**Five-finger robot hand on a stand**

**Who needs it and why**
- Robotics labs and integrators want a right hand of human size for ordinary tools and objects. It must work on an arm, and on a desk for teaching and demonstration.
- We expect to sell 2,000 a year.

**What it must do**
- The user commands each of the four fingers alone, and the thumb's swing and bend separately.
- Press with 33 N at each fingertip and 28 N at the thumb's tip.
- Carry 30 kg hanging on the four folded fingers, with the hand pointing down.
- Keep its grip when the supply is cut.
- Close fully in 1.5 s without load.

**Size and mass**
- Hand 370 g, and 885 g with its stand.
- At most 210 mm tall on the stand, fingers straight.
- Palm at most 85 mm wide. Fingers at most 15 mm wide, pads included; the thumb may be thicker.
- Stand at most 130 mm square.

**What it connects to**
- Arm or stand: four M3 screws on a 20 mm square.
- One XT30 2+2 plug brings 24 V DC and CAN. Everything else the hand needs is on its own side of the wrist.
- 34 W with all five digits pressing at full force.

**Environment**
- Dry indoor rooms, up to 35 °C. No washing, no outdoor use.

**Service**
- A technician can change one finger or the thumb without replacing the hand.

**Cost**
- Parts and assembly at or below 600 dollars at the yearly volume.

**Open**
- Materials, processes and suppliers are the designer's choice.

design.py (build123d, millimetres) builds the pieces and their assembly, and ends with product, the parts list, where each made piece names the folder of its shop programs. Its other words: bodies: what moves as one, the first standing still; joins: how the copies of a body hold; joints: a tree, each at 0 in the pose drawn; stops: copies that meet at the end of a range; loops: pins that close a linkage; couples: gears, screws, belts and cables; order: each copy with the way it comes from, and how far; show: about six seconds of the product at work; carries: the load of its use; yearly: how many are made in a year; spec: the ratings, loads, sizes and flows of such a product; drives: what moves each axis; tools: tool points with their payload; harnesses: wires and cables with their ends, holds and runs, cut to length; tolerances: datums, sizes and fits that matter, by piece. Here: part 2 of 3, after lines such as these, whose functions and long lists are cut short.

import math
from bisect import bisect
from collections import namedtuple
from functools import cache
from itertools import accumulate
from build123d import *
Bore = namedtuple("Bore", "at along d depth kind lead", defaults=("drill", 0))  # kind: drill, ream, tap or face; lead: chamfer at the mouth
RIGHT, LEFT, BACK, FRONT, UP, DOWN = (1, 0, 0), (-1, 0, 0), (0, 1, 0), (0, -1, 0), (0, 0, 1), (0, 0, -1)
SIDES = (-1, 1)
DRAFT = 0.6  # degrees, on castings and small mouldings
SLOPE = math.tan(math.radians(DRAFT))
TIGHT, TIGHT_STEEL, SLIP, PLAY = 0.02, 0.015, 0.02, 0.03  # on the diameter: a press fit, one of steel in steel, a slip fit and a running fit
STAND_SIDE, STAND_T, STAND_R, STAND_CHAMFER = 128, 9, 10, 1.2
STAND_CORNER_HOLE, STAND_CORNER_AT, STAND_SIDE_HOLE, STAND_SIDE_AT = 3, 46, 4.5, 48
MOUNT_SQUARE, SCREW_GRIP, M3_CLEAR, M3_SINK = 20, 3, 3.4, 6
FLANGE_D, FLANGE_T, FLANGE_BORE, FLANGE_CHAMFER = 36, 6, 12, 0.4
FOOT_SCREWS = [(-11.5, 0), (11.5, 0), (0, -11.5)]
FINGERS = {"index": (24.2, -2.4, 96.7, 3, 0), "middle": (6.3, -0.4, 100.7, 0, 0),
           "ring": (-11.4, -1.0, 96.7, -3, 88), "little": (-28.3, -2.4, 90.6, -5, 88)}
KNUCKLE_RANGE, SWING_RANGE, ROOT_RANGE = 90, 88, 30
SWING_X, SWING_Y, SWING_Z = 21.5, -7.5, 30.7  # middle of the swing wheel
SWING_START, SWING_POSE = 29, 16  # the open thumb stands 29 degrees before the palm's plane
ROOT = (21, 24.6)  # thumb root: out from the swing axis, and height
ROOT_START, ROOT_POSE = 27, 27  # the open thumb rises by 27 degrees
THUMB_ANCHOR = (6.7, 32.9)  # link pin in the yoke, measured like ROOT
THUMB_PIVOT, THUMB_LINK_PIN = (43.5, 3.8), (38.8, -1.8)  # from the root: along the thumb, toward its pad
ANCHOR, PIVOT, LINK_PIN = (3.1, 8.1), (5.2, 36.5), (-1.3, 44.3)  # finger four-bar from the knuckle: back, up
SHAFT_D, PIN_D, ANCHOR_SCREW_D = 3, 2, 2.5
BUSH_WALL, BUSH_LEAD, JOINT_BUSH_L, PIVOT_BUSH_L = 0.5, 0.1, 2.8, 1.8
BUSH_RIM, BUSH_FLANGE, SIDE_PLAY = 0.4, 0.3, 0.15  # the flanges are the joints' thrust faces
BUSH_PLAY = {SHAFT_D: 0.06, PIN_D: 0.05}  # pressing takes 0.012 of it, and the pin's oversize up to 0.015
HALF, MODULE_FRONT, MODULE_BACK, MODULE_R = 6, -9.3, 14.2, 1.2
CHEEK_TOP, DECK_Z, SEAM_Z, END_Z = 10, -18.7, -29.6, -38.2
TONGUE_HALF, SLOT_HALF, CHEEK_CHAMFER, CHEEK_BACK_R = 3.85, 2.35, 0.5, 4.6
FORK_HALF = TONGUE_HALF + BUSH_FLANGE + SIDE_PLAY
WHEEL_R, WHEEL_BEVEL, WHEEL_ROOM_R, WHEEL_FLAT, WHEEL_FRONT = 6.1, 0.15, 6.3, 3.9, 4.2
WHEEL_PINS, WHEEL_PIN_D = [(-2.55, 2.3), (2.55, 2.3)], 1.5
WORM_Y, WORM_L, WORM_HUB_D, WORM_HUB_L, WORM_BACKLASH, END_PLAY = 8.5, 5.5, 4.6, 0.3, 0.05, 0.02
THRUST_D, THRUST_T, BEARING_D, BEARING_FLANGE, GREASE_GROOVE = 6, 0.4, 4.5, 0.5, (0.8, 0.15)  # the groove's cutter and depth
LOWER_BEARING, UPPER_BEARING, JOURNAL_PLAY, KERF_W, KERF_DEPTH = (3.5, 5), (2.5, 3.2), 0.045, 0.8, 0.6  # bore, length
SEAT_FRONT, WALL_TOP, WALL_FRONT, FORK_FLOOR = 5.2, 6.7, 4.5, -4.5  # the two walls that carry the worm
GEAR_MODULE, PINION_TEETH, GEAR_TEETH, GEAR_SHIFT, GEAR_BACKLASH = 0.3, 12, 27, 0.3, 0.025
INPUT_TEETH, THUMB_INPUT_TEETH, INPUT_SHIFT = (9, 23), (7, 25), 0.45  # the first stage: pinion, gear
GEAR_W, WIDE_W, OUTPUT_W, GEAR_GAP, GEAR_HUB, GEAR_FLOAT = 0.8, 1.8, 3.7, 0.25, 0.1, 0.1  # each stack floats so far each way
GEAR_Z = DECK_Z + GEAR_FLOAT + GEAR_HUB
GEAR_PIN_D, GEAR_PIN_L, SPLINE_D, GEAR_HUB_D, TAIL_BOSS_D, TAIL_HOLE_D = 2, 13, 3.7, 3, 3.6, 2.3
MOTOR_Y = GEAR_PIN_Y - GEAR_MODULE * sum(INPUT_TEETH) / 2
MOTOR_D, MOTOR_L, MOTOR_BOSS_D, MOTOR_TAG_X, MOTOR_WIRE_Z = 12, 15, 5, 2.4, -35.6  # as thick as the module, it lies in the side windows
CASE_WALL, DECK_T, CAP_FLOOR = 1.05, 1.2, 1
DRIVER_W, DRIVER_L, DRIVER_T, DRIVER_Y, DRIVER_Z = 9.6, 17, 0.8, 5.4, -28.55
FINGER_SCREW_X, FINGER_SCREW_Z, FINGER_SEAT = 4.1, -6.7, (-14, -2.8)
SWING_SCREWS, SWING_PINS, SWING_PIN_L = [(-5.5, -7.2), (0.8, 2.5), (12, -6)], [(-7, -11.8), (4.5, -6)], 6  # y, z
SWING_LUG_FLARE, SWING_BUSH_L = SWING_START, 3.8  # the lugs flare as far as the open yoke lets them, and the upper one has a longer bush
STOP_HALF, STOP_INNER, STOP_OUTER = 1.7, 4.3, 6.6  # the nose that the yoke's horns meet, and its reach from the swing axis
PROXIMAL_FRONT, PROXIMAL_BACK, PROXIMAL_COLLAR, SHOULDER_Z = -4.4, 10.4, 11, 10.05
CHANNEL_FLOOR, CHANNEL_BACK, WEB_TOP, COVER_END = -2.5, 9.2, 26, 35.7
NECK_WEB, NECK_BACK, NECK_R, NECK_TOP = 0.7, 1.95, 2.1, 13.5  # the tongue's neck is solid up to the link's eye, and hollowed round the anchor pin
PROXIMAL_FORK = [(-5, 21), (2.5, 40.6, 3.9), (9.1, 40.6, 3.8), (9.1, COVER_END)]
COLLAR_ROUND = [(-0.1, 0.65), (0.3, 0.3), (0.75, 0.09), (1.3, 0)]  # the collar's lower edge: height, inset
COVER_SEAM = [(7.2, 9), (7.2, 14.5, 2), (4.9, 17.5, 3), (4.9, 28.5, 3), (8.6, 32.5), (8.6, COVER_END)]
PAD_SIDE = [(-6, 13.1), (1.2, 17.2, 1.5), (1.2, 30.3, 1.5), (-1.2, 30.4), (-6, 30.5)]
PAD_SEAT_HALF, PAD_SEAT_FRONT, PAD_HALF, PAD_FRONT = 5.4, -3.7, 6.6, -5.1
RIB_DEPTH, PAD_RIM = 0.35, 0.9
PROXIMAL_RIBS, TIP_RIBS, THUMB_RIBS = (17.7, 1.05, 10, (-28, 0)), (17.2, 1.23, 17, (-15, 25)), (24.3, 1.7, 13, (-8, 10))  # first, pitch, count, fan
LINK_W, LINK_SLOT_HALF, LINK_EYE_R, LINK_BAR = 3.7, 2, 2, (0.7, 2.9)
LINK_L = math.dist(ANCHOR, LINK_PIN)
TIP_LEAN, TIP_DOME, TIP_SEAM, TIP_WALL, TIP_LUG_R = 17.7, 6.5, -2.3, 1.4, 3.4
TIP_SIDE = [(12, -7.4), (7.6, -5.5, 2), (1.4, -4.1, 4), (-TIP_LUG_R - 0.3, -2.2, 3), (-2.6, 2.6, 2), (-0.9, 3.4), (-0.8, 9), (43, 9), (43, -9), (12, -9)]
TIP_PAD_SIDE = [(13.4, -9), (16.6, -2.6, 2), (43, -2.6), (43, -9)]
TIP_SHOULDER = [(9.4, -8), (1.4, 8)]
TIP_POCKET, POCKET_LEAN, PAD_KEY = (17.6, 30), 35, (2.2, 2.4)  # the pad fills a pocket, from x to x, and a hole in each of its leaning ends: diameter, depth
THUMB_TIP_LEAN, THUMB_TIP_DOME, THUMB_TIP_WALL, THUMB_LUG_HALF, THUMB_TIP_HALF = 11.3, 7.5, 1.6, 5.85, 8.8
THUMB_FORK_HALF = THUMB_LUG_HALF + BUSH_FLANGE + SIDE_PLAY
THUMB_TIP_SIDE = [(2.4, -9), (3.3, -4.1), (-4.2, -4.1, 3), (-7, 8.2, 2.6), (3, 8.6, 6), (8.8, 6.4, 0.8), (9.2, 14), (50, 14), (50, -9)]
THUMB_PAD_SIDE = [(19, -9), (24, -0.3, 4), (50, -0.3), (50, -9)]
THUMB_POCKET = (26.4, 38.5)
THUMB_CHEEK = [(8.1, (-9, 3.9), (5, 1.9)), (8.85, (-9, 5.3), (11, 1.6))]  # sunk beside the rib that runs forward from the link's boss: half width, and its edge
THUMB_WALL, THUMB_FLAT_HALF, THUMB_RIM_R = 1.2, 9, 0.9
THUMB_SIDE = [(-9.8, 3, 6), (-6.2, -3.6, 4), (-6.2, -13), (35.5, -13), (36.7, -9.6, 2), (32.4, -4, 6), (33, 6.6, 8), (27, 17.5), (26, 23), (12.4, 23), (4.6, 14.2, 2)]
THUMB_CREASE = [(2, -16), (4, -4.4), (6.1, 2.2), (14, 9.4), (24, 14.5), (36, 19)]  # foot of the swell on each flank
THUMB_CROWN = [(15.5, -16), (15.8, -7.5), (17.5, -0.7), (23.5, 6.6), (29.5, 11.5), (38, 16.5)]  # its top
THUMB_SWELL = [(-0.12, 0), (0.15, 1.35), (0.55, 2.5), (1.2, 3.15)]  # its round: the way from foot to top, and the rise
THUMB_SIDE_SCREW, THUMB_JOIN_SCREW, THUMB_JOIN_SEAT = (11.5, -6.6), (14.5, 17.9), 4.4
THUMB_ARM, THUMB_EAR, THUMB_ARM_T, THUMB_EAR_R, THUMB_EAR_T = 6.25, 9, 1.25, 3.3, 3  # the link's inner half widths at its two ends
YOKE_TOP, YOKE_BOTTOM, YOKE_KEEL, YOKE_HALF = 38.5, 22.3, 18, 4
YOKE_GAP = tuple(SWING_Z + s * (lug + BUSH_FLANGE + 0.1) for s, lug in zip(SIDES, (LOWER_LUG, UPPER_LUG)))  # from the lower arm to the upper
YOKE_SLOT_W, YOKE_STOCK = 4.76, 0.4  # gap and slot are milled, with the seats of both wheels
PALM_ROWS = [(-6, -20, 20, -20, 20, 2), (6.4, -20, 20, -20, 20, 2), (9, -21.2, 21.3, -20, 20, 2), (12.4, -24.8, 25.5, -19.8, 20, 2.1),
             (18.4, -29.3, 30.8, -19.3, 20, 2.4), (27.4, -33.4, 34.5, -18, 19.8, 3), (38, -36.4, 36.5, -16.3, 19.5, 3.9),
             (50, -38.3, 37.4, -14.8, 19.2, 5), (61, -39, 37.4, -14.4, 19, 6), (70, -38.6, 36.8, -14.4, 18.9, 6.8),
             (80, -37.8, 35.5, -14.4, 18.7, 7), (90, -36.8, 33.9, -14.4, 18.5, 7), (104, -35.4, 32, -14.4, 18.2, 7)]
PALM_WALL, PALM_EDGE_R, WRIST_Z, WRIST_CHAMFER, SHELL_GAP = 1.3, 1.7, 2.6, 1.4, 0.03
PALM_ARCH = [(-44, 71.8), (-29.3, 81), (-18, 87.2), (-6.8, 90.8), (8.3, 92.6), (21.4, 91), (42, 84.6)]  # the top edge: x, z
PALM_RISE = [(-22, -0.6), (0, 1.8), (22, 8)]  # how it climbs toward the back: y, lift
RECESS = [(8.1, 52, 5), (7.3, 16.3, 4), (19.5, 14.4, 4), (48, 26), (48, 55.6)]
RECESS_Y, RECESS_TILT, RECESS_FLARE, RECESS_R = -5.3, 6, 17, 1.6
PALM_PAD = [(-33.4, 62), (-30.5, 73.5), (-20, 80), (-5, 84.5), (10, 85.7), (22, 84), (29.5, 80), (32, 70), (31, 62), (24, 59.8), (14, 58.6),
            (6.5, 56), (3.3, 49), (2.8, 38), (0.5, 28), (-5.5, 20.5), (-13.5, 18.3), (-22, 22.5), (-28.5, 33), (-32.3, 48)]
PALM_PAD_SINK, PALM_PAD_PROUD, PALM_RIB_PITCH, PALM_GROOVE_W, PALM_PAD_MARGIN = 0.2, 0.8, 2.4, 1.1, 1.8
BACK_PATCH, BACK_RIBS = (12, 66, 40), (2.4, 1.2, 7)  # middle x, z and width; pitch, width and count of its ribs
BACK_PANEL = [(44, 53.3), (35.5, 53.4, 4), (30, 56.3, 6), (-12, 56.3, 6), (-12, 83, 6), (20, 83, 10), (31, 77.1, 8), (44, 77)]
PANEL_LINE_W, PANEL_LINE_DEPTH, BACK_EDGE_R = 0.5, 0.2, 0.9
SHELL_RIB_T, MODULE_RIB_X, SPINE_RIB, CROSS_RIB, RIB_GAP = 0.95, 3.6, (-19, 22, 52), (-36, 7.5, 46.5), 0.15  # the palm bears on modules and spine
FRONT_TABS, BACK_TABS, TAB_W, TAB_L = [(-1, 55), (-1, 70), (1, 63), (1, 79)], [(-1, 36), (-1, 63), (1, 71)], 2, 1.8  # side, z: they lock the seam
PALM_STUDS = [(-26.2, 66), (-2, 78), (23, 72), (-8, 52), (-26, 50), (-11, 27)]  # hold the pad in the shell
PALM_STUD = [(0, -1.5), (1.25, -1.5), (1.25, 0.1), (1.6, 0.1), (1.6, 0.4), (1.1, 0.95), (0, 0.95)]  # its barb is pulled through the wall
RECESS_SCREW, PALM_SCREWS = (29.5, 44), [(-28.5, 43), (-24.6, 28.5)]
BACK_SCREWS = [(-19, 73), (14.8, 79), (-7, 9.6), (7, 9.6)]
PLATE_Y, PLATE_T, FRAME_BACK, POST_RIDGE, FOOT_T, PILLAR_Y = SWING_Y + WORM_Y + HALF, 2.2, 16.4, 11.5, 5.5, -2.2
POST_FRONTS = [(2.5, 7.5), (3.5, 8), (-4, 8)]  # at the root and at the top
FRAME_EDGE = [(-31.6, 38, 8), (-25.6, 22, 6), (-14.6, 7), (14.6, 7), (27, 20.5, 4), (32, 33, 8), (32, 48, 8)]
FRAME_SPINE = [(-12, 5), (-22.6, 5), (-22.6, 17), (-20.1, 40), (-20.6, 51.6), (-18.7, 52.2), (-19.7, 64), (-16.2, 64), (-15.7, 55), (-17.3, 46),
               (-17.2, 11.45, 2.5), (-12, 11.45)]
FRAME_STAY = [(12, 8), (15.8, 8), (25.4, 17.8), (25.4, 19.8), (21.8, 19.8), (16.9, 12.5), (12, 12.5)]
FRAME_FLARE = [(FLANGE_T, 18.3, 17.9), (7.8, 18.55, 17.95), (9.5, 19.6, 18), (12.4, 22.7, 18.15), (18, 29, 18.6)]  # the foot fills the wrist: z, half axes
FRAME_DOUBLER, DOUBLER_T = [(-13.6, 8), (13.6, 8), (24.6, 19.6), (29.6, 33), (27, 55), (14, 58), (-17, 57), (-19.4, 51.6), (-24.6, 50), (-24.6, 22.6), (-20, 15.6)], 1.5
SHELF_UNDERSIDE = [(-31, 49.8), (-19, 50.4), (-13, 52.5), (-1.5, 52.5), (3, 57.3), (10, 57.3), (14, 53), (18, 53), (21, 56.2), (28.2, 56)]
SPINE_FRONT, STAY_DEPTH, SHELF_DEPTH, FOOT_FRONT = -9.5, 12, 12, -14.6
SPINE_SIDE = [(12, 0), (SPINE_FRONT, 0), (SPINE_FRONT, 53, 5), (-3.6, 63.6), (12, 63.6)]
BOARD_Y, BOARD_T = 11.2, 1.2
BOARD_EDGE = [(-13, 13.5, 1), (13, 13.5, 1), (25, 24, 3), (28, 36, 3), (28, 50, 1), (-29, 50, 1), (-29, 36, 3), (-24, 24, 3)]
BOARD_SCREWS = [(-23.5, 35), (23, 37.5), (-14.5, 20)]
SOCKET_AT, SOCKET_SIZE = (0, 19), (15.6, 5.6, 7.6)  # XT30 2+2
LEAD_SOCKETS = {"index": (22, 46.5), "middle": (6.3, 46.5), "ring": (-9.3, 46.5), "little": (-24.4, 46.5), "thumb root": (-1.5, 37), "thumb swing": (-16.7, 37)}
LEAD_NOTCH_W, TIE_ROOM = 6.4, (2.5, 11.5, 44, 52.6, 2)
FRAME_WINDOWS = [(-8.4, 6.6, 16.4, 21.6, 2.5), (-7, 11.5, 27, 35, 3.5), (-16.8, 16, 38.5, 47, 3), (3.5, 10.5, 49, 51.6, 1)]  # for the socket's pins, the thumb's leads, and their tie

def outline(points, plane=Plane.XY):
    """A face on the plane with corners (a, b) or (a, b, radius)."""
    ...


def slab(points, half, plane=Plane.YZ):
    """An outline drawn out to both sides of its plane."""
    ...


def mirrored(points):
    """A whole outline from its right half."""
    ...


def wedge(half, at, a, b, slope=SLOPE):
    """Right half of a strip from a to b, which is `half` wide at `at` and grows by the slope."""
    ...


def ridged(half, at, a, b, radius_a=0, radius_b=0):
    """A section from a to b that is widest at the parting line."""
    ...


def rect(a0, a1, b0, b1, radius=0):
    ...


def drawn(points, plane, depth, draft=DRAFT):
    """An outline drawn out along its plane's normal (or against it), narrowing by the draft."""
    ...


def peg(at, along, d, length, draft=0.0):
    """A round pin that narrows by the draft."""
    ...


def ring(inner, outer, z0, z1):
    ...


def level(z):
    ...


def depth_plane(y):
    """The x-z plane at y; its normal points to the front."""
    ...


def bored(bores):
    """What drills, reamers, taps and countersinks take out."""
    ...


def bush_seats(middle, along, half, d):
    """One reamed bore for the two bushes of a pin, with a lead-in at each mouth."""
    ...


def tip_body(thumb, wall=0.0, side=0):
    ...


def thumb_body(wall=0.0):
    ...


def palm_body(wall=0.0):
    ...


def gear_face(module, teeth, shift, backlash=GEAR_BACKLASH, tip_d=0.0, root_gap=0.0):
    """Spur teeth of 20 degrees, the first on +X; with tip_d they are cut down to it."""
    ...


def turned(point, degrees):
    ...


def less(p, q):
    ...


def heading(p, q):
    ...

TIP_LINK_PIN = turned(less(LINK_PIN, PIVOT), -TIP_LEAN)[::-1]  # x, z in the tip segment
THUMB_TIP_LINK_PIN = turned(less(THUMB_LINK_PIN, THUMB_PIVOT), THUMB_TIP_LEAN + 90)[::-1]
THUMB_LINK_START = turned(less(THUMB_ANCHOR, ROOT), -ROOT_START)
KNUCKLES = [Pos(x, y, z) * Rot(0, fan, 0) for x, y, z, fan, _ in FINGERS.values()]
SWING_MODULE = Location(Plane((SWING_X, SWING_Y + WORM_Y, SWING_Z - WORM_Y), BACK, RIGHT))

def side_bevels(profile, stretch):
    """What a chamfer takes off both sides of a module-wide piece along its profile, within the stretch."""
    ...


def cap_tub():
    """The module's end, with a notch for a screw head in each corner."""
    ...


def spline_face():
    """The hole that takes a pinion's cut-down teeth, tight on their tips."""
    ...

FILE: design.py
def make_spur_gear(teeth=GEAR_TEETH, shift=GEAR_SHIFT, width=GEAR_W):
    with BuildPart() as gear:
        extrude(gear_face(GEAR_MODULE, teeth, -shift), width, dir=UP)
        extrude(spline_face(), width, dir=UP, mode=Mode.SUBTRACT)
    return gear.part


def make_input_gear():
    return make_spur_gear(INPUT_TEETH[1], INPUT_SHIFT)


def make_thumb_input_gear():
    return make_spur_gear(THUMB_INPUT_TEETH[1], INPUT_SHIFT)


def make_wide_gear():
    return make_spur_gear(width=WIDE_W)


def make_output_gear():
    with BuildPart() as gear:
        extrude(gear_face(GEAR_MODULE, GEAR_TEETH, -GEAR_SHIFT), OUTPUT_W, dir=UP)
        add(bored([Bore((0, 0, OUTPUT_W), DOWN, SHAFT_D, OUTPUT_W + 1, lead=0.1)]), mode=Mode.SUBTRACT)
    return gear.part


def pinion_top(seat, width):
    """The clusters of an axle stand on each other; the last ends with its teeth."""
    return seat + GEAR_GAP + width + (GEAR_GAP - GEAR_HUB) * (width < OUTPUT_W)


def make_pinion(seat=GEAR_W, width=GEAR_W):
    """Its teeth run on, cut down, as the spline on which a spur gear is pressed to make a cluster.
    A plain hub stands proud of the gear, and clears the teeth of the other axle's gears wherever the two stacks float"""
    with BuildPart() as pinion:
        extrude(level(-GEAR_HUB) * gear_face(GEAR_MODULE, PINION_TEETH, GEAR_SHIFT), GEAR_HUB + pinion_top(seat, width), dir=UP)
        add([ring(SPLINE_D, 2 * SPLINE_D, 0, seat), ring(GEAR_HUB_D, 2 * SPLINE_D, -GEAR_HUB, 0)], mode=Mode.SUBTRACT)
        Hole((GEAR_PIN_D + PLAY) / 2)
    return pinion.part


def make_wide_pinion():
    return make_pinion(GEAR_W, WIDE_W)


def make_output_pinion():
    return make_pinion(WIDE_W, OUTPUT_W)


def flanged_bush(bore, d, flange_d, flange_t, length):
    """Its flange's seat lies on z = 0."""
    with BuildPart() as bush:
        add([peg((0, 0, 0), UP, d, length - flange_t), peg((0, 0, 0), DOWN, flange_d, flange_t)])
        chamfer(bush.edges().sort_by(Axis.Z)[-1], BUSH_LEAD)
        Hole(bore / 2)
    return bush.part


def bush_sizes(d, length):
    return d + BUSH_PLAY[d], d + 2 * BUSH_WALL, d + 2 * (BUSH_WALL + BUSH_RIM), BUSH_FLANGE, length


def make_worm_bearing(size=LOWER_BEARING):
    """The worm's washer turns on its grooved flange: 31 MPa at a finger's rated grip, and 41 on the upper one at the thumb's"""
    (bore, length), (cutter, depth) = size, GREASE_GROOVE
    with BuildPart() as bearing:
        add(flanged_bush(bore, BEARING_D, THRUST_D, BEARING_FLANGE, length))
        with Locations((0, 0, depth - BEARING_FLANGE - cutter / 2)):
            Cylinder(cutter / 2, 2 * THRUST_D, rotation=(0, 90, 0), mode=Mode.SUBTRACT)
    return bearing.part


def make_upper_bearing():
    return make_worm_bearing(UPPER_BEARING)


def make_joint_bush():
    return flanged_bush(*bush_sizes(SHAFT_D, JOINT_BUSH_L))


def make_swing_bush():
    return flanged_bush(*bush_sizes(SHAFT_D, SWING_BUSH_L))


def make_pivot_bush():
    return flanged_bush(*bush_sizes(PIN_D, PIVOT_BUSH_L))


def make_driver_board():
    with BuildPart() as board:
        extrude(outline(rect(-DRIVER_W / 2, DRIVER_W / 2, -DRIVER_L / 2, DRIVER_L / 2)), DRIVER_T)
    return board.part


# ======== Fingers

PROXIMAL_BORES = [*bush_seats((0, 0, 0), LEFT, TONGUE_HALF, SHAFT_D), Bore((HALF, *PIVOT), LEFT, PIN_D - TIGHT, 2 * HALF + 1, "ream", 0.2),
                  *(Bore((TONGUE_HALF, y, z), LEFT, WHEEL_PIN_D, 2 * TONGUE_HALF + 1, lead=0.1) for y, z in WHEEL_PINS)]


def pad_keys(pocket, side):
    """Two holes that lean apart, so that the silicone in them locks the pad on."""
    lean, up = math.radians(POCKET_LEAN), 1.2
    return [Bore((x - s * up * math.tan(lean), 0, side[1][1] + up), (s * math.cos(lean), 0, math.sin(lean)), *PAD_KEY) for x, s in zip(pocket, SIDES)]


TIP_BORES = [*bush_seats((0, 0, 0), FRONT, TONGUE_HALF, PIN_D), *pad_keys(TIP_POCKET, TIP_PAD_SIDE),
             Bore((TIP_LINK_PIN[0], HALF, TIP_LINK_PIN[1]), FRONT, PIN_D + PLAY, 2 * HALF + 1, "ream", 0.1)]  # like the anchor pin, in retaining compound
LINK_BORES = [Bore((x, 0, LINK_W / 2), DOWN, PIN_D + PLAY, LINK_W + 1, "ream", 0.2) for x in (0, LINK_L)]


@cache
def proximal_body():
    """The skin of the first segment, with its collar at the knuckle."""
    rows = [*((SHOULDER_Z + up, PROXIMAL_COLLAR, inset) for up, inset in COLLAR_ROUND), (14, PROXIMAL_COLLAR, 0), (18, PROXIMAL_BACK, 0), (42, PROXIMAL_BACK, 0)]
    with BuildPart() as skin:
        loft([outline(ridged(HALF - v, PIVOT[0], PROXIMAL_FRONT + v, back - v, 1.9 - v, 3.2 - v), level(z)) for z, back, v in rows], ruled=True)
        add(slab([(-5, SHOULDER_Z + 0.08), *PROXIMAL_FORK, (12, COVER_END - 0.1),
                  (12, SHOULDER_Z + 0.1), (2.5, SHOULDER_Z)], HALF + 1), mode=Mode.INTERSECT)
        add(side_bevels([*PROXIMAL_FORK, (9, 21)], rect(-3, 8.4, 31, 42)), mode=Mode.SUBTRACT)
    return skin.part


def cover_zone():
    return slab([*COVER_SEAM, (8.6, COVER_END + 0.1), (13, COVER_END + 0.2), (13, 9)], HALF + 1)


def pad_seat():
    """What the proximal pad is bonded round, with primer and a silicone adhesive on bare metal."""
    return slab(mirrored([(PAD_SEAT_HALF - 0.06, PAD_SEAT_FRONT, 1.2), (PAD_SEAT_HALF, 2)]), 40, Plane.XY)


def make_proximal_frame():
    """A channel for the link, with a slotted tongue in which the worm wheel is pinned. It is milled, so its inner walls have no draft,
    and a 3 mm cutter rounds the channel's blind corners."""
    with BuildPart() as frame:
        add(proximal_body())
        add([cover_zone(), slab(PAD_SIDE, HALF + 1) - pad_seat()], mode=Mode.SUBTRACT)
        add(slab([(PROXIMAL_FRONT, 12), (PROXIMAL_FRONT, -4, 3.9), (4.3, -4, 3.9), (4.3, 4.2, 3),
                  (NECK_BACK, 6.9, 3), (NECK_BACK, 10.1, NECK_R), (4.3, 10.2), (4.3, 12)], TONGUE_HALF))
        channel = slab([(CHANNEL_FLOOR, NECK_TOP - 1), (CHANNEL_FLOOR, WEB_TOP), (-6, WEB_TOP - 0.2), (-6, 42), (12, 42), (12, NECK_TOP - 1)], HALF)
        add(channel & slab(rect(-FORK_HALF, FORK_HALF, NECK_TOP, 44, 1.5), 13, Plane.XZ), mode=Mode.SUBTRACT)
        add(slab([(NECK_WEB, NECK_TOP + 1), (NECK_WEB, 7.3, 2), (2.7, 5.1), (2.7, 3.3), (12, 3.2), (12, NECK_TOP + 1)], LINK_SLOT_HALF), mode=Mode.SUBTRACT)
        add(slab(rect(-6, 6, -6, WHEEL_FLAT + 0.12), SLOT_HALF), mode=Mode.SUBTRACT)
        add(bored(PROXIMAL_BORES), mode=Mode.SUBTRACT)
    return frame.part


def make_proximal_cover():
    with BuildPart() as cover:
        add(proximal_body())
        add(cover_zone(), mode=Mode.INTERSECT)
        split(bisect_by=level(COVER_END - 0.15), keep=Keep.BOTTOM)
        add(slab(mirrored([(FORK_HALF + 0.35, 4), (FORK_HALF + 0.25, CHANNEL_BACK, 1.7)]), 40, Plane.XY), mode=Mode.SUBTRACT)
        # Two tongues find the channel's walls
        for s in SIDES:
            add(drawn(rect(s * 3.1, s * (FORK_HALF - 0.02), 19, 27), depth_plane(CHANNEL_BACK), 5.6))
            add(drawn(rect(s * 3.6, s * 4.9, 19.2, 26.8), depth_plane(CHANNEL_BACK - 0.5), 3.6))
    return cover.part


def ribs(first, pitch, count, fan, seam, plane):
    """The grooves between a pad's ribs. They fan out, and leave a smooth rim along the seam."""
    half = 0.22 * pitch
    return [slab([less((first + k * pitch, seam - PAD_RIM), turned(p, fan[0] + (fan[1] - fan[0]) * k / (count - 1))) for p in rect(-half, half, 0, 10)], 12, plane)
            for k in range(count)]


def make_proximal_pad():
    def sleeve(inset):
        rows = ((12, PAD_FRONT), (24, PAD_FRONT), (31, PAD_FRONT + 1.6))
        return Solid.make_loft([outline(mirrored([(PAD_HALF - 0.1 - inset, front + inset, 2.6 - inset), (PAD_HALF - inset, 3)]), level(z)).outer_wire()
                                for z, front in rows], True)

    with BuildPart() as pad:
        add(sleeve(0))
        add(ribs(*PROXIMAL_RIBS, PAD_SIDE[1][0], Plane.ZY), mode=Mode.SUBTRACT)
        add(sleeve(RIB_DEPTH))
        add(slab([*PAD_SIDE[:4], (-6, 25.6)], HALF + 1), mode=Mode.INTERSECT)
        add(pad_seat(), mode=Mode.SUBTRACT)
        add(slab(rect(-6, 3, WEB_TOP + 0.9, 32), FORK_HALF + 0.35), mode=Mode.SUBTRACT)
    return pad.part

def fingertip_rooms():
    """The rooms beside the two lugs, the shoulders' bevels, and the link's slot."""
    sides = slab([*TIP_SHOULDER, (-6, 8), (-6, -8)], 8, Plane.XZ) - slab(mirrored(wedge(TONGUE_HALF, 0, -9, 9)), 20)
    slot = slab([(-6, -9), (13.4, -9), (13.1, 5.2, 1.5), (-0.5, 3.45), (-6, 3.45)], 8, Plane.XZ)
    (x0, z0), (x1, z1) = TIP_SHOULDER
    bevels = [Solid.extrude(outline([(x0 - 0.2, s * (HALF - 0.8)), (x0 + 0.8, s * (HALF + 0.2)), (x0 - 0.2, s * (HALF + 0.2))], level(z0)), (x1 - x0, 0, z1 - z0)) for s in SIDES]
    return [*sides.solids(), *bevels, slot & slab(mirrored(wedge(LINK_SLOT_HALF, 0, -10, 9, -SLOPE)), 20)]


@cache
def pad_pocket(thumb):
    (x0, x1), side, wall = (THUMB_POCKET, THUMB_PAD_SIDE, THUMB_TIP_WALL) if thumb else (TIP_POCKET, TIP_PAD_SIDE, TIP_WALL)
    seam, lean = side[1][1], math.tan(math.radians(POCKET_LEAN))
    return tip_body(thumb, wall, 1) & slab([(x0 - lean, seam - 1), (x1 + lean, seam - 1), (x1 - 4 * lean, seam + 4, 2), (x0 + 4 * lean, seam + 4, 2)], 10, Plane.XZ)


@cache
def fingertip_casting():
    """A boat with two lugs, a slot for the link, and a pocket under the pad."""
    with BuildPart() as tip:
        add(tip_body(False))
        add(slab(TIP_SIDE, 8, Plane.XZ), mode=Mode.INTERSECT)
        add(fingertip_rooms(), mode=Mode.SUBTRACT)
        add(pad_pocket(False), mode=Mode.SUBTRACT)
        add(slab(TIP_PAD_SIDE, 8, Plane.XZ), mode=Mode.SUBTRACT)
    return tip.part


def make_fingertip():
    with BuildPart() as tip:
        add(fingertip_casting())
        add(bored(TIP_BORES), mode=Mode.SUBTRACT)
    return tip.part


def tip_pad(thumb, side, grooves, pocket):
    """A ribbed cushion, moulded onto its tip segment: metal backs all of it."""
    with BuildPart() as pad:
        add(tip_body(thumb))
        add(ribs(*grooves, side[1][1], Plane.XZ), mode=Mode.SUBTRACT)
        add(tip_body(thumb, RIB_DEPTH))
        add(slab(side, 10, Plane.XZ), mode=Mode.INTERSECT)
        add([pad_pocket(thumb), *bored(pad_keys(pocket, side))])
    return pad.part


def make_fingertip_pad():
    return tip_pad(False, TIP_PAD_SIDE, TIP_RIBS, TIP_POCKET)


@cache
def finger_link_blank():
    """The bar is set back from the eyes so that it clears the wheel and the pad of a folded finger."""
    near, far = -LINK_BAR[0], -LINK_BAR[1]
    end = [(4.6, near, 2), (1, LINK_EYE_R + 0.1, 2), (-LINK_EYE_R, LINK_EYE_R, 1.9), (-LINK_EYE_R, -LINK_EYE_R + 0.3, 1.8), (4, far, 8)]
    with BuildPart() as link:
        add(slab([*end, *((LINK_L - x, y, r) for x, y, r in reversed(end))], LINK_W / 2, Plane.XY))
    return link.part


def make_finger_link():
    with BuildPart() as link:
        add(finger_link_blank())
        add(bored(LINK_BORES), mode=Mode.SUBTRACT)
    return link.part


# ======== Thumb

YOKE_FLAT_WAY = 233  # the way in which the root wheel's flat faces
# The swing shaft is tight only in the lower arm, which lies on the anvil; the root shaft slips in by hand
YOKE_BORES = [Bore((0, 0, YOKE_TOP), DOWN, SHAFT_D - TIGHT_STEEL, YOKE_TOP - YOKE_BOTTOM + 1, "ream"), Bore((0, 0, YOKE_TOP), DOWN, SHAFT_D + SLIP, YOKE_TOP - SWING_Z, "ream", 0.3),
              Bore((ROOT[0], -YOKE_HALF, ROOT[1]), BACK, SHAFT_D + SLIP, 2 * YOKE_HALF + 1, "ream", 0.3),
              Bore((THUMB_ANCHOR[0], -YOKE_HALF, THUMB_ANCHOR[1]), BACK, ANCHOR_SCREW_D, 2 * YOKE_HALF + 1, "ream", 0.2)]
BRACKET_BORES = bush_seats((0, THUMB_PIVOT[1], -THUMB_PIVOT[0]), LEFT, THUMB_LUG_HALF, PIN_D)
THUMB_TIP_BORES = [Bore((0, THUMB_CHEEK[0][0], 0), FRONT, PIN_D - TIGHT, 2 * THUMB_TIP_HALF + 1, "ream", 0.2), *pad_keys(THUMB_POCKET, THUMB_PAD_SIDE),
                   *(Bore((THUMB_TIP_LINK_PIN[0], s * THUMB_TIP_HALF, THUMB_TIP_LINK_PIN[1]), (0, -s, 0), 2, 3.6, "tap") for s in SIDES)]
THUMB_LINK_BORES = [Bore((*THUMB_LINK_START, THUMB_ARM + THUMB_ARM_T), DOWN, ANCHOR_SCREW_D, THUMB_ARM_T + 1, "ream", 0.1),
                    Bore((*THUMB_LINK_START, -THUMB_ARM - THUMB_ARM_T), UP, 2, THUMB_ARM_T + 1, "tap"),
                    Bore((*THUMB_LINK_PIN, THUMB_EAR + THUMB_EAR_T), DOWN, PIN_D + 2 * BUSH_WALL + PLAY, 2 * (THUMB_EAR + THUMB_EAR_T) + 1, "ream"),
                    *(Bore((*THUMB_LINK_PIN, s * (THUMB_EAR + THUMB_EAR_T)), (0, 0, -s), 4.3, 1.8, "face") for s in SIDES)]


def by_root(point, degrees):
    """A point of the yoke, given from the root shaft in axes that are turned so far."""
    x, z = turned(point, degrees)
    return ROOT[0] + x, ROOT[1] + z


def yoke_horn(reach, way):
    """A point on the face with which the yoke meets the housing's nose, at the open (-1) or the closed (1) end of the swing."""
    return turned((reach, way * STOP_HALF), 90 + SWING_START + SWING_RANGE * (way > 0))


YOKE_SEAT, YOKE_SEAT_END = WHEEL_FLAT + 0.01, 5


@cache
def thumb_yoke_casting():
    """Origin on the swing axis, x along the thumb. It straddles the swing lugs and holds both thumb wheels by their flats.
    Two horns on its lower arm stop the swing, and the floor of the thumb housing's fork meets its toe when the thumb is open."""
    upper, lower, seat = YOKE_GAP[1] - YOKE_STOCK, YOKE_GAP[0] + YOKE_STOCK, YOKE_SEAT - YOKE_STOCK
    toe = [by_root((0.1 - FORK_FLOOR, -4.2), ROOT_START), (*by_root((0.14 - FORK_FLOOR, -6.7), ROOT_START), 0.5)]
    tip = math.sqrt(STOP_OUTER**2 - STOP_HALF**2)
    with BuildPart() as yoke:
        add(slab([(-5, YOKE_TOP), (6.4, YOKE_TOP, 1.5), (9.5, 33, 2), (6.3, 29.6, 2), (6.3, 25.9, 1), (12.3, 22.08, 1.5), (16.4, 22.08, 0.8),
                  (17.6, ROOT[1] + 3.9, 3.6), (ROOT[0] + 2.4, ROOT[1] + 3.9, 3.8), *toe, (23.6, YOKE_KEEL, 4), (11, YOKE_KEEL, 4),
                  (3.4, YOKE_BOTTOM, 1.5), (-5, YOKE_BOTTOM), (-5, lower), (seat, lower), (seat, upper), (-5, upper)], HALF, Plane.XZ))
        add(slab([(-3.6, -YOKE_HALF, 3.9), (30, -YOKE_HALF), (30, YOKE_HALF), (-3.6, YOKE_HALF, 3.9)], 50, Plane.XY), mode=Mode.INTERSECT)
        extrude(outline([yoke_horn(2.5, -1), (*yoke_horn(tip, -1), 0.3), (1.2, 6.4, 1.5), (seat - 0.1, YOKE_HALF - 0.1), (2.5, 0.1 - YOKE_HALF), (-2.9, -6, 1.5),
                         (*yoke_horn(tip, 1), 0.3), yoke_horn(2.5, 1)], level(YOKE_BOTTOM)), lower - YOKE_BOTTOM)
    return yoke.part


def make_thumb_yoke():
    step = (YOKE_SEAT + 1.5, YOKE_SEAT_END + YOKE_SLOT_W / 2)
    slot = [(-12, 12), (step[0], 12), step, (YOKE_SEAT, step[1]), (YOKE_SEAT, -7), (-12, -7)]
    (x, z), (a, b) = by_root(step, YOKE_FLAT_WAY), turned((-1, 0), YOKE_FLAT_WAY)
    with BuildPart() as yoke:
        add(thumb_yoke_casting())
        add(slab(rect(-8, YOKE_SEAT, *YOKE_GAP), 8, Plane.XZ), mode=Mode.SUBTRACT)
        add(slab([by_root(p, YOKE_FLAT_WAY) for p in slot], YOKE_SLOT_W / 2, Plane.XZ), mode=Mode.SUBTRACT)
        add(peg((x, 0, z), (a, 0, b), YOKE_SLOT_W - 0.01, 2), mode=Mode.SUBTRACT)  # blunts the seat's end
        add(bored(YOKE_BORES), mode=Mode.SUBTRACT)
    return yoke.part


@cache
def thumb_bracket_casting():
    """The end cap of the thumb's module, with the tip's pivot and the tongue that shields the open joint."""
    y, z = THUMB_PIVOT[1], -THUMB_PIVOT[0]
    with BuildPart() as bracket:
        add(cap_tub())
        lug = slab([(y + 3.2, END_Z + 0.2), (y + 3.1, z - 2, 3.1), (-4.3, -50), (-5.6, -50.1, 0.5), (-5.75, END_Z + 0.2)], HALF + 1)
        add(lug & slab(mirrored([*wedge(THUMB_LUG_HALF, z, END_Z + 0.5, z - 2.6), (5, -50.5)]), 10, Plane.XZ))
        add(drawn(rect(-3.8, 3.8, -4.3, 0.9, 1), level(-51), 11.5, 2), mode=Mode.SUBTRACT)
        add(slab(mirrored([(0.8, -51), (0.7, -48.8, 0.6)]), 2, depth_plane(-5)), mode=Mode.SUBTRACT)  # the notch in the tongue's end
    return bracket.part


def make_thumb_bracket():
    with BuildPart() as bracket:
        add(thumb_bracket_casting())
        add(bored(BRACKET_BORES), mode=Mode.SUBTRACT)
    return bracket.part


def thumb_tip_room():
    """The fork round the bracket, and the hollow behind it."""
    with BuildPart() as room:
        add(slab([(b, a) for a, b in mirrored(wedge(THUMB_FORK_HALF, 0, -40, 30, -SLOPE))], 40, Plane.XY))
        add(slab([(-30, -10), (2.4, -9), (3.3, -4.1), (4, 0), (9.4, 6), (9.4, 14), (-30, 15)], 10, Plane.XZ), mode=Mode.INTERSECT)
        loft([outline(rect(-6.1, 6.1, -4.7, 10.1, 4), Plane.YZ.offset(2)), outline(rect(-5.7, 5.7, -0.6, 6.5, 3), Plane.YZ.offset(21.5))])
    return room.part


@cache
def thumb_tip_casting():
    with BuildPart() as tip:
        add(tip_body(True))
        add(slab(THUMB_TIP_SIDE, 10, Plane.XZ), mode=Mode.INTERSECT)
        add(thumb_tip_room(), mode=Mode.SUBTRACT)
        add(pad_pocket(True), mode=Mode.SUBTRACT)
        for s in SIDES:
            loft([outline([(-9, -9), rear, (*front, 2), (front[0], -9)], depth_plane(s * half).rotated((-s * DRAFT, 0, 0))) for half, rear, front in THUMB_CHEEK], mode=Mode.SUBTRACT)
        add(slab(THUMB_PAD_SIDE, 10, Plane.XZ), mode=Mode.SUBTRACT)
    return tip.part


def make_thumb_tip():
    with BuildPart() as tip:
        add(thumb_tip_casting())
        add(bored(THUMB_TIP_BORES), mode=Mode.SUBTRACT)
    return tip.part


def make_thumb_pad():
    return tip_pad(True, THUMB_PAD_SIDE, THUMB_RIBS, THUMB_POCKET)


def link_trough(wall):
    half = THUMB_EAR + 1.4 - wall
    return Solid.make_loft([outline(rect(y + wall, 8, -half, half, 6.4 - wall), Plane.YZ.offset(x)).outer_wire() for x, y in ((36, -11.9), (45.5, -8))], True)


@cache
def thumb_link_casting():
    """Two arms along the bend module, joined under its end by a saddle, with an ear at each side of the tip."""
    (x0, y0), (x1, y1) = THUMB_LINK_START, THUMB_LINK_PIN
    outer = THUMB_EAR + 1.4
    with BuildPart() as link:
        with BuildSketch(Plane.XY.offset(-12)):
            with Locations(((x0 + x1) / 2, (y0 + y1) / 2)):
                SlotCenterToCenter(math.dist(THUMB_LINK_START, THUMB_LINK_PIN), 4.2, rotation=heading(THUMB_LINK_START, THUMB_LINK_PIN))
        extrude(amount=24)
        arm = [(-14, THUMB_ARM), (23.5, THUMB_ARM), (33, THUMB_EAR), (x1, THUMB_EAR), (x1, outer), (32.8, outer),
               (23.2, THUMB_ARM + THUMB_ARM_T), (-14, THUMB_ARM + THUMB_ARM_T)]
        add(slab(arm, 20, Plane.XZ), mode=Mode.INTERSECT)
        add(peg((x1, y1, THUMB_EAR), UP, 2 * THUMB_EAR_R, THUMB_EAR_T))
        mirror(about=Plane.XY)
        saddle = link_trough(0) - link_trough(1.4)
        add(saddle & slab([(36.6, y1), (37.2, -12), (43.4, -12), (43.1, -6.4, 1.5), (42.1, -5.3, 1), (42, y1)], 12, Plane.XY))
    return link.part


def make_thumb_link():
    with BuildPart() as link:
        add(thumb_link_casting())
        add(bored(THUMB_LINK_BORES), mode=Mode.SUBTRACT)
    return link.part


def thumb_flank(wall):
    """What is taken off each side at the root, so that the thumb can swing in the recess."""
    def rim(way, rise):
        z = THUMB_FLAT_HALF + rise - wall
        curve = Edge.make_spline([Vector(*a, z) * (1 - way) + Vector(*b, z) * way for a, b in zip(THUMB_CREASE, THUMB_CROWN)])
        corners = [curve @ 1, Vector(36, 30, z), Vector(-20, 30, z), Vector(-20, -16, z), curve @ 0]
        return Wire([curve, *(Edge.make_line(a, b) for a, b in zip(corners, corners[1:]))])

    return Solid.make_loft([rim(*step) for step in THUMB_SWELL])


@cache
def thumb_skin(wall=0.0):
    return thumb_body(wall) - thumb_flank(wall)


def thumb_lead_notch():
    return slab([(0, -1), (10.5, -1), (10.2, 3.6, 1.5), (0, 3.6)], 5, depth_plane(19))


def thumb_screw_notch():
    x, y = THUMB_JOIN_SCREW
    return drawn(rect(x - 1.6, x + 1.6, y - 1.6, y + 5, 1.55), level(THUMB_JOIN_SEAT), 8, -1)


@cache
def thumb_half_shell():
    x, y = THUMB_JOIN_SCREW
    with BuildPart() as shell:
        add(thumb_skin())
        split(bisect_by=level(0.02))
        before, side = shell.part, drawn(THUMB_SIDE, level(-1), 14, 1)
        add(side, mode=Mode.INTERSECT)
        fillet(new_edges(before, side, combined=shell.part).filter_by_position(Axis.Z, 0.1, 20).filter_by_position(Axis.X, x, 50), THUMB_RIM_R)
        bosses = [peg((*THUMB_SIDE_SCREW, HALF - 0.1), UP, 5.3, 8, -1), peg((x, y, -1), UP, 3.7, 5, -1.5),
                  drawn(rect(x - 2.6, x + 2.6, y - 2.6, y + 6, 2.5), level(3.4), 9, -1.5)]
        add(thumb_skin(THUMB_WALL) - bosses, mode=Mode.SUBTRACT)
        add(thumb_lead_notch(), mode=Mode.SUBTRACT)
        add([peg((0, 0, HALF), UP, SHAFT_D + 0.4, 5, -1), peg((*THUMB_SIDE_SCREW, 5), UP, 1.8, 3), peg((*THUMB_SIDE_SCREW, HALF + 1), UP, 3.3, 6, -1)], mode=Mode.SUBTRACT)
    return shell.part


def make_thumb_front_shell():
    with BuildPart() as shell:
        add(thumb_half_shell())
        add([peg((*THUMB_JOIN_SCREW, 0), UP, 1.8, 5, -1), thumb_screw_notch()], mode=Mode.SUBTRACT)
    return shell.part


def make_thumb_rear_shell():
    with BuildPart() as shell:
        add(thumb_half_shell())
        add(peg((*THUMB_JOIN_SCREW, 0), UP, 1.3, 6.4, DRAFT), mode=Mode.SUBTRACT)
        mirror(about=Plane.XY, mode=Mode.REPLACE)
    return shell.part


# ======== Palm

RECESS_PLANE = Plane(Pos(SWING_X, RECESS_Y, 0) * Rot(0, 0, RECESS_TILT) * Pos(-SWING_X, 0, 0) * Location(Plane.XZ))
RECESS_SCREW_Y, RECESS_POST_Y = -3, -1.8
BACK_SCREW_Y = [14.1, 14.1, PLATE_Y + PLATE_T + 2, PLATE_Y + PLATE_T + 2]  # where the back shell's bosses meet the frame
BOSS_FLOOR = 1.3


@cache
def over_palm(wall=0.0):
    """All that lies above the palm's arched top edge."""
    def arch(y, lift):
        curve = Edge.make_spline([Vector(x, y, z + lift - wall) for x, z in PALM_ARCH])
        corners = [curve @ 1, Vector(PALM_ARCH[-1][0], y, 120), Vector(PALM_ARCH[0][0], y, 120), curve @ 0]
        return Wire([curve, *(Edge.make_line(a, b) for a, b in zip(corners, corners[1:]))])

    return Solid.make_loft([arch(y, lift) for y, lift in PALM_RISE])


def thumb_recess(wall=0.0):
    with BuildPart() as recess:
        with BuildSketch(RECESS_PLANE.offset(-wall)):
            add(outline(RECESS))
            if wall:
                offset(amount=wall, kind=Kind.INTERSECTION)
        extrude(amount=20, taper=-RECESS_FLARE)
        if not wall:
            fillet(recess.faces().sort_by(Axis.Y)[-1].edges(), 1.5)
    return recess.part


@cache
def palm_front(wall=0.0):
    """The palm's front half as one solid, rounded at the thumb's recess and along the top. With wall: the room inside it."""
    with BuildPart() as front:
        add(palm_body(wall))
        split(bisect_by=depth_plane(-SHELL_GAP))
        for cut, radius in ((thumb_recess(wall), RECESS_R), (over_palm(wall), PALM_EDGE_R)):
            before = front.part
            add(cut, mode=Mode.SUBTRACT)
            if not wall:
                fillet(new_edges(before, cut, combined=front.part).filter_by_position(Axis.Y, -30, -0.1), radius)
    return front.part


def palm_pad_rim(inset, count):
    rim = Edge.make_spline([Vector(*p) for p in PALM_PAD], periodic=True)
    return [rim @ (k / count) + (rim % (k / count)).cross(Vector(UP)) * inset for k in range(count)]


def palm_pad_zone(inset=0.0):
    return Solid.extrude(depth_plane(-25) * Face(Wire([Edge.make_spline(palm_pad_rim(inset, 40), periodic=True)])), (0, 18, 0))


def palm_grooves():
    """Grooves at 45 degrees, which stop short of the pad's rim."""
    rim, grooves = [turned(tuple(p), -45) for p in palm_pad_rim(PALM_PAD_MARGIN, 120)], []
    for k in range(32):
        y = k * PALM_RIB_PITCH
        ends = sorted(a[0] + (b[0] - a[0]) * (y - a[1]) / (b[1] - a[1]) for a, b in zip(rim, [*rim[1:], rim[0]]) if (a[1] > y) != (b[1] > y))
        grooves += [slab([turned(p, 45) for p in rect(a, b, y - PALM_GROOVE_W / 2, y + PALM_GROOVE_W / 2)], 7, depth_plane(-16))
                    for a, b in zip(ends[::2], ends[1::2]) if b - a > 3]
    return grooves


def palm_windows():
    """Where the knuckles come through the top, and the swing drive, the yoke and the thumb's lead through the recess."""
    slot = slab(mirrored([(HALF + 0.2, MODULE_FRONT - 0.3, MODULE_R + 0.2), (HALF + 0.85, 5)]), 8, level(-5))
    window = [(5, 12.4), (17.4, 12.4), (17.4, 17.8, 1), (27.4, 17.8), (31.2, 25), (33.4, 33), (33.4, 39.6, 1), (26, 39.6, 0.8), (26, 43.8, 1.5),
              (19, 43.8, 1.5), (19, 40.5, 1), (5, 40.5)]
    return [drawn(window, depth_plane(-7.6), -5.6, -1), *(place * slot for place in KNUCKLES)]


def seam_tabs(places, way):
    """Ribs inside a shell's side wall, and their tongues, which reach the other way past the seam."""
    webs, tongues = [], []
    for side, z in places:
        x = max(side * point.X for point, _ in palm_body(PALM_WALL).find_intersection_points(Axis((0, 0.5, z), RIGHT)))
        z0, z1 = z - SHELL_RIB_T / 2, z + SHELL_RIB_T / 2
        webs.append(drawn(rect(side * (x - TAB_W), side * (x + 1), z0, z1), depth_plane(0), -way * 20, -DRAFT))
        tongues.append(drawn(rect(side * (x - TAB_W), side * (x - 0.15), z0, z1), depth_plane(way * 0.1), way * TAB_L, 1))
    return webs, tongues


def palm_ribs():
    half, (x, z0, z1), (x0, x1, z) = SHELL_RIB_T / 2, SPINE_RIB, CROSS_RIB
    on_modules = [place * drawn(rect(s * MODULE_RIB_X - half, s * MODULE_RIB_X + half, END_Z + 3, -12.5), depth_plane(MODULE_FRONT - RIB_GAP), 6, -DRAFT)
                  for place in KNUCKLES for s in SIDES]
    return [*on_modules, *(drawn(rect(*span), depth_plane(SPINE_FRONT - RIB_GAP), 10, -DRAFT) for span in ((x - half, x + half, z0, z1), (x0, x1, z - half, z + half)))]


def wrist_lip():
    """Behind their chamfer the shells close round the flange."""
    return ring(FLANGE_D + 0.2, FLANGE_D + 6, 0, FLANGE_T - 1)


def make_palm_shell():
    webs, tongues = seam_tabs(FRONT_TABS, -1)
    with BuildPart() as shell:
        add(palm_front())
        bosses = [*(peg((x, PILLAR_Y, z), FRONT, 4.4, 18, -1) for x, z in PALM_SCREWS), peg((RECESS_SCREW[0], RECESS_POST_Y, RECESS_SCREW[1]), FRONT, 6.6, 2.4, -2)]
        add(palm_front(PALM_WALL) - [*bosses, *webs, *palm_ribs(), wrist_lip()], mode=Mode.SUBTRACT)
        add(tongues)
        add(palm_pad_zone(-0.25) - palm_body(PALM_PAD_SINK), mode=Mode.SUBTRACT)
        add([*palm_windows(), *(peg((x, -10, z), FRONT, 2.5, 10) for x, z in PALM_STUDS)], mode=Mode.SUBTRACT)
        add([peg((x, PILLAR_Y, z), FRONT, 1.8, 9, DRAFT) for x, z in PALM_SCREWS], mode=Mode.SUBTRACT)
        add([peg((RECESS_SCREW[0], RECESS_SCREW_Y, RECESS_SCREW[1]), way, d, 2) for way, d in ((FRONT, 4.4), (BACK, 2.3))], mode=Mode.SUBTRACT)
        add(under_wrist(), mode=Mode.SUBTRACT)
    return shell.part


def under_wrist():
    """All that lies below the shells' chamfered lower edge."""
    r = PALM_ROWS[0][2]
    return Solid.revolve(outline([(0, -10), (r + 2, -10), (r + 2, WRIST_Z + WRIST_CHAMFER + 2), (r - WRIST_CHAMFER, WRIST_Z), (0, WRIST_Z)], Plane.XZ), 360, Axis.Z)


def make_back_shell():
    (x, z, width), (pitch, rib, count), (webs, tongues) = BACK_PATCH, BACK_RIBS, seam_tabs(BACK_TABS, 1)
    bosses = [peg((x, y, z), BACK, 6.2, 10, -1) for (x, z), y in zip(BACK_SCREWS, BACK_SCREW_Y)]
    with BuildPart() as shell:
        add(palm_body())
        split(bisect_by=depth_plane(SHELL_GAP), keep=Keep.BOTTOM)
        before = shell.part
        add(over_palm(), mode=Mode.SUBTRACT)
        fillet(new_edges(before, over_palm(), combined=shell.part).filter_by_position(Axis.Y, 0.1, 30), BACK_EDGE_R)
        with BuildSketch(depth_plane(25)):
            with Locations((x, z)), GridLocations(0, pitch, 1, count):
                SlotOverall(width, rib)
        add(extrude(amount=14, mode=Mode.PRIVATE) & palm_body(-RIB_DEPTH))
        with BuildSketch(depth_plane(25)):
            add(outline(BACK_PANEL))
            offset(amount=-PANEL_LINE_W, mode=Mode.SUBTRACT)
        add(extrude(amount=26, mode=Mode.PRIVATE) - palm_body(PANEL_LINE_DEPTH), mode=Mode.SUBTRACT)
        add([palm_body(PALM_WALL) - [*bosses, *webs, wrist_lip()], under_wrist()], mode=Mode.SUBTRACT)
        add(tongues)
        for (x, z), y in zip(BACK_SCREWS, BACK_SCREW_Y):
            add([peg((x, y - 1, z), BACK, 2.4, 3), peg((x, y + BOSS_FLOOR, z), BACK, 4.3, 10, -1)], mode=Mode.SUBTRACT)
        (x, z), (width, height, _) = SOCKET_AT, SOCKET_SIZE
        add(drawn(rect(x - width / 2 - 0.4, x + width / 2 + 0.4, z - height / 2 - 0.4, z + height / 2 + 0.4, 1), depth_plane(16), -6, -1), mode=Mode.SUBTRACT)
    return shell.part


def make_palm_pad():
    with BuildPart() as pad:
        add(palm_pad_zone())
        add(palm_body(-PALM_PAD_PROUD), mode=Mode.INTERSECT)
        add(palm_grooves(), mode=Mode.SUBTRACT)
        add(palm_pad_zone(0.4) & palm_body(RIB_DEPTH - PALM_PAD_PROUD))
        add(palm_body(PALM_PAD_SINK), mode=Mode.SUBTRACT)
        stud = Solid.revolve(outline(PALM_STUD), 360, Axis.Y)
        add([Pos(palm_body(PALM_WALL).find_intersection_points(Axis((x, -30, z), BACK))[0][0]) * stud for x, z in PALM_STUDS])
    return pad.part


def on_module(k, x, z):
    """A point of finger module k, seen from the front."""
    point = (KNUCKLES[k] * Pos(x, 0, z)).position
    return point.X, point.Z


SWING_SCREW_PLACES, SWING_PIN_PLACES = ([(SWING_X + z, SWING_Z - WORM_Y + y) for y, z in places] for places in (SWING_SCREWS, SWING_PINS))
FRAME_BORES = [*(Bore((x, y, FLANGE_T), UP, 3, FOOT_T + 1.4, "tap") for x, y in FOOT_SCREWS),
               *(Bore((x, BOARD_Y, z), FRONT, 2, 5.2, "tap") for x, z in BOARD_SCREWS),
               *(Bore((x, y, z), FRONT, 2, 4.4, "tap") for (x, z), y in zip(BACK_SCREWS, BACK_SCREW_Y)),
               *(Bore((x, PLATE_Y, z), BACK, PIN_D, PLATE_T + DOUBLER_T + 0.6, lead=0.2) for x, z in SWING_PIN_PLACES),
               Bore((RECESS_SCREW[0], RECESS_POST_Y, RECESS_SCREW[1]), BACK, 2, 4.6, "tap")]


def under_frame():
    """All that lies outside the foot's flare."""
    with BuildPart() as outside:
        extrude(outline(rect(-40, 40, -25, 25)), FRAME_FLARE[-1][0])
        loft([Face(Wire([Edge.make_ellipse(a, b, level(z))])) for z, a, b in FRAME_FLARE], ruled=True, mode=Mode.SUBTRACT)
    return outside.part

@cache
def palm_frame_casting():
    """A foot, a ribbed plate for the swing module and the board, and a comb with a stepped seat for each finger"""
    back = PLATE_Y + PLATE_T
    parting, seats = depth_plane(back), [row[1] + MODULE_BACK for row in FINGERS.values()]
    steps = [on_module(k, x, END_Z - 0.2) for k in range(4) for x in (HALF + 0.2, -HALF - 0.2)]
    shelf = [*steps, *SHELF_UNDERSIDE]
    with BuildPart() as frame:
        add(drawn([*((x, z - 1) for x, z in steps), *FRAME_EDGE], parting, PLATE_T))
        add(drawn(FRAME_DOUBLER, parting, -DOUBLER_T) - slab(rect(*TIE_ROOM), 3, parting))
        add([slab(rect(*window), 3, parting) for window in FRAME_WINDOWS], mode=Mode.SUBTRACT)
        add(SWING_MODULE * peg((0, MOTOR_Y, DECK_Z), DOWN, MOTOR_D + 0.6, DECK_T + MOTOR_L + 0.1), mode=Mode.SUBTRACT)
        # The shelf is a beam that leads the fingers' load into the spine; the stay takes the thumb's. Both stand on the flared foot.
        add([drawn(shelf, parting, SHELF_DEPTH), drawn(FRAME_SPINE, parting, back - SPINE_FRONT + 1) & slab(SPINE_SIDE, 40), drawn(FRAME_STAY, parting, STAY_DEPTH)])
        add([drawn(rect(-20, 15.5, FLANGE_T - 1, FLANGE_T + FOOT_T), parting, back - y) for y in (FOOT_FRONT, BACK_SCREW_Y[-1])])
        add(under_frame(), mode=Mode.SUBTRACT)
        add(peg((0, 0, FLANGE_T + 0.1), DOWN, FLANGE_BORE - 0.06, 1.6, 2))  # spigot in the flange
        add(peg((0, 0, FLANGE_T - 2), UP, 9.5, 5.4, 2), mode=Mode.SUBTRACT)
        # Posts between the modules and the seats behind them
        for k in range(3):
            low, high = min(steps[2 * k + 1][1], steps[2 * k + 2][1]) - (5 if k < 2 else 1.7), min(on_module(k, -HALF, -3.7)[1], on_module(k + 1, HALF, -3.7)[1])
            post = [on_module(j, x, z - KNUCKLES[j].position.Z)
                    for j, x, z in ((k, -HALF - 0.1, low), (k, -HALF - 0.1, high), (k + 1, HALF + 0.1, high), (k + 1, HALF + 0.1, low))]
            root, top = POST_FRONTS[k]
            add(drawn(post, depth_plane(POST_RIDGE), POST_RIDGE - root) & slab([(root, 57), (root, 63), (top, high + 1), (15, high + 1), (15, 40), (back, 40), (back, 57)], 40))
            add(drawn(post, depth_plane(POST_RIDGE), POST_RIDGE - FRAME_BACK + 0.2))
        for k, seat in enumerate(seats):
            left, right = (-HALF - 0.3 if k == 3 else -10.5), (HALF + 0.3 if k == 0 else 10.5)
            add(KNUCKLES[k] * drawn(rect(left, right, *FINGER_SEAT, 1), depth_plane(MODULE_BACK), seat - FRAME_BACK))
            for s in SIDES:
                at = (s * FINGER_SCREW_X, MODULE_BACK + BOSS_FLOOR, FINGER_SCREW_Z)
                add([KNUCKLES[k] * peg(at, FRONT, 2.5, BOSS_FLOOR + 0.1), KNUCKLES[k] * peg(at, BACK, 4.3, 5, -2)], mode=Mode.SUBTRACT)
        add([slab([(a, FRAME_BACK + 1), (b, 11), (b, FRAME_BACK + 1)], 30, level(80)) for a, b in ((24.2, 32.6), (-28.6, -36.4))], mode=Mode.SUBTRACT)
        # Pillars and bosses for the shells and the board
        x, z = PALM_SCREWS[-1]
        add(drawn(rect(x, SPINE_RIB[0], z - 3.2, z + 3.2), parting, back - PILLAR_Y, 1.5))
        for x, z in PALM_SCREWS:
            add(peg((x, back, z), FRONT, 7.6, back - PILLAR_Y, 1.5))
            add([peg((x, PILLAR_Y + BOSS_FLOOR, z), BACK, 4.5, 15, -1.5), peg((x, PILLAR_Y - 1, z), BACK, 2.6, 3)], mode=Mode.SUBTRACT)
        add(peg((RECESS_SCREW[0], back, RECESS_SCREW[1]), FRONT, 5.2, back - RECESS_POST_Y, 1.5))
        for x, z in BOARD_SCREWS:
            add(peg((x, back, z), BACK, 4.6, BOARD_Y - back, 2))
        for (x, z), y in zip(BACK_SCREWS[:2], BACK_SCREW_Y):
            add(peg((x, y, z), BACK, 7, 5, -2), mode=Mode.SUBTRACT)
        for x, z in SWING_SCREW_PLACES:
            add([peg((x, back + 1, z), FRONT, 2.5, PLATE_T + 1.1), peg((x, back, z), BACK, 4.3, 3, -2)], mode=Mode.SUBTRACT)
    return frame.part


def make_palm_frame():
    with BuildPart() as frame:
        add(palm_frame_casting())
        add(bored(FRAME_BORES), mode=Mode.SUBTRACT)
    return frame.part


def make_main_board():
    """Its x and y are the hand's -x and z, and its parts face the back shell"""
    with BuildPart() as board:
        extrude(outline([(-x, z, r) for x, z, r in BOARD_EDGE]), BOARD_T)
        with Locations(*((-x, z) for x, z in BOARD_SCREWS)):
            Hole(1.1)
        for x, z in (LEAD_SOCKETS["thumb root"], LEAD_SOCKETS["thumb swing"]):
            extrude(outline(rect(-x - LEAD_NOTCH_W / 2, -x + LEAD_NOTCH_W / 2, z + 3.6, z + 20, 1)), BOARD_T, mode=Mode.SUBTRACT)
    return board.part


def make_wrist_flange():
    with BuildPart() as flange:
        Cylinder(FLANGE_D / 2, FLANGE_T, align=(Align.CENTER, Align.CENTER, Align.MIN))
        Hole(FLANGE_BORE / 2)
        chamfer(flange.edges().filter_by(GeomType.CIRCLE), FLANGE_CHAMFER)
        with GridLocations(MOUNT_SQUARE, MOUNT_SQUARE, 2, 2):
            Hole(3 / 2)  # M3
        with Locations(*(Pos(x, y, 0) * Rot(180, 0, 0) for x, y in FOOT_SCREWS)):
            CounterBoreHole(M3_CLEAR / 2, M3_SINK / 2, FLANGE_T - SCREW_GRIP + 0.2)
    return flange.part


def make_stand_plate():
    with BuildPart() as plate:
        with BuildSketch():
            RectangleRounded(STAND_SIDE, STAND_SIDE, STAND_R)
        extrude(amount=STAND_T)
        chamfer(plate.edges().group_by(Axis.Z)[-1], STAND_CHAMFER)
        chamfer(plate.edges().group_by(Axis.Z)[0], STAND_CHAMFER)
        with GridLocations(2 * STAND_CORNER_AT, 2 * STAND_CORNER_AT, 2, 2):
            Hole(STAND_CORNER_HOLE / 2)
        with PolarLocations(STAND_SIDE_AT, 4):
            Hole(STAND_SIDE_HOLE / 2)
        with Locations(Rot(180, 0, 0)), GridLocations(MOUNT_SQUARE, MOUNT_SQUARE, 2, 2):
            CounterBoreHole(M3_CLEAR / 2, M3_SINK / 2, STAND_T - SCREW_GRIP)
    return plate.part


# ======== Bought parts


def make_motor_stator():
    """Can, magnet core and brush cap of a 1215 coreless motor; its face is z = 0."""
    with BuildPart() as motor:
        add([ring(1.1, MOTOR_D, -MOTOR_L, 0), ring(1.1, MOTOR_BOSS_D, 0, 1)])
        add([ring(9, 10.8, -13, -1), ring(1, 10.8, -13, -11.8)], mode=Mode.SUBTRACT)
        with Locations(*((s * MOTOR_TAG_X, 0, -MOTOR_L - 0.7) for s in SIDES)):
            Box(1.2, 0.3, 1.4)
    return motor.part


def make_motor_rotor(teeth=INPUT_TEETH[0]):
    """Winding cup and shaft, with the pinion that the motor is sold with."""
    z = GEAR_Z - DECK_Z + DECK_T
    with BuildPart() as rotor:
        add([peg((0, 0, -14), UP, 1, 14 + z), ring(9.3, 10.5, -12.8, -1.3), ring(1, 10.5, -12.8, -12)])
        extrude(level(z - 1.5 * GEAR_FLOAT) * gear_face(GEAR_MODULE, teeth, INPUT_SHIFT, tip_d=GEAR_MODULE * (teeth + 2.7)), GEAR_W + 4 * GEAR_FLOAT, dir=UP)
    return rotor.part


def make_ring(inner, outer, z0, z1):
    with BuildPart() as part:
        add(ring(inner, outer, z0, z1))
    return part.part


def make_dowel(d, length):
    with BuildPart() as dowel:
        Cylinder(d / 2, length, align=(Align.CENTER, Align.CENTER, Align.MIN))
        chamfer(dowel.edges().filter_by(GeomType.CIRCLE), d / 10)
    return dowel.part


def make_spring_pin(d, length):
    with BuildPart() as pin:
        add(make_dowel(d, length))
        Hole(d / 4)
    return pin.part
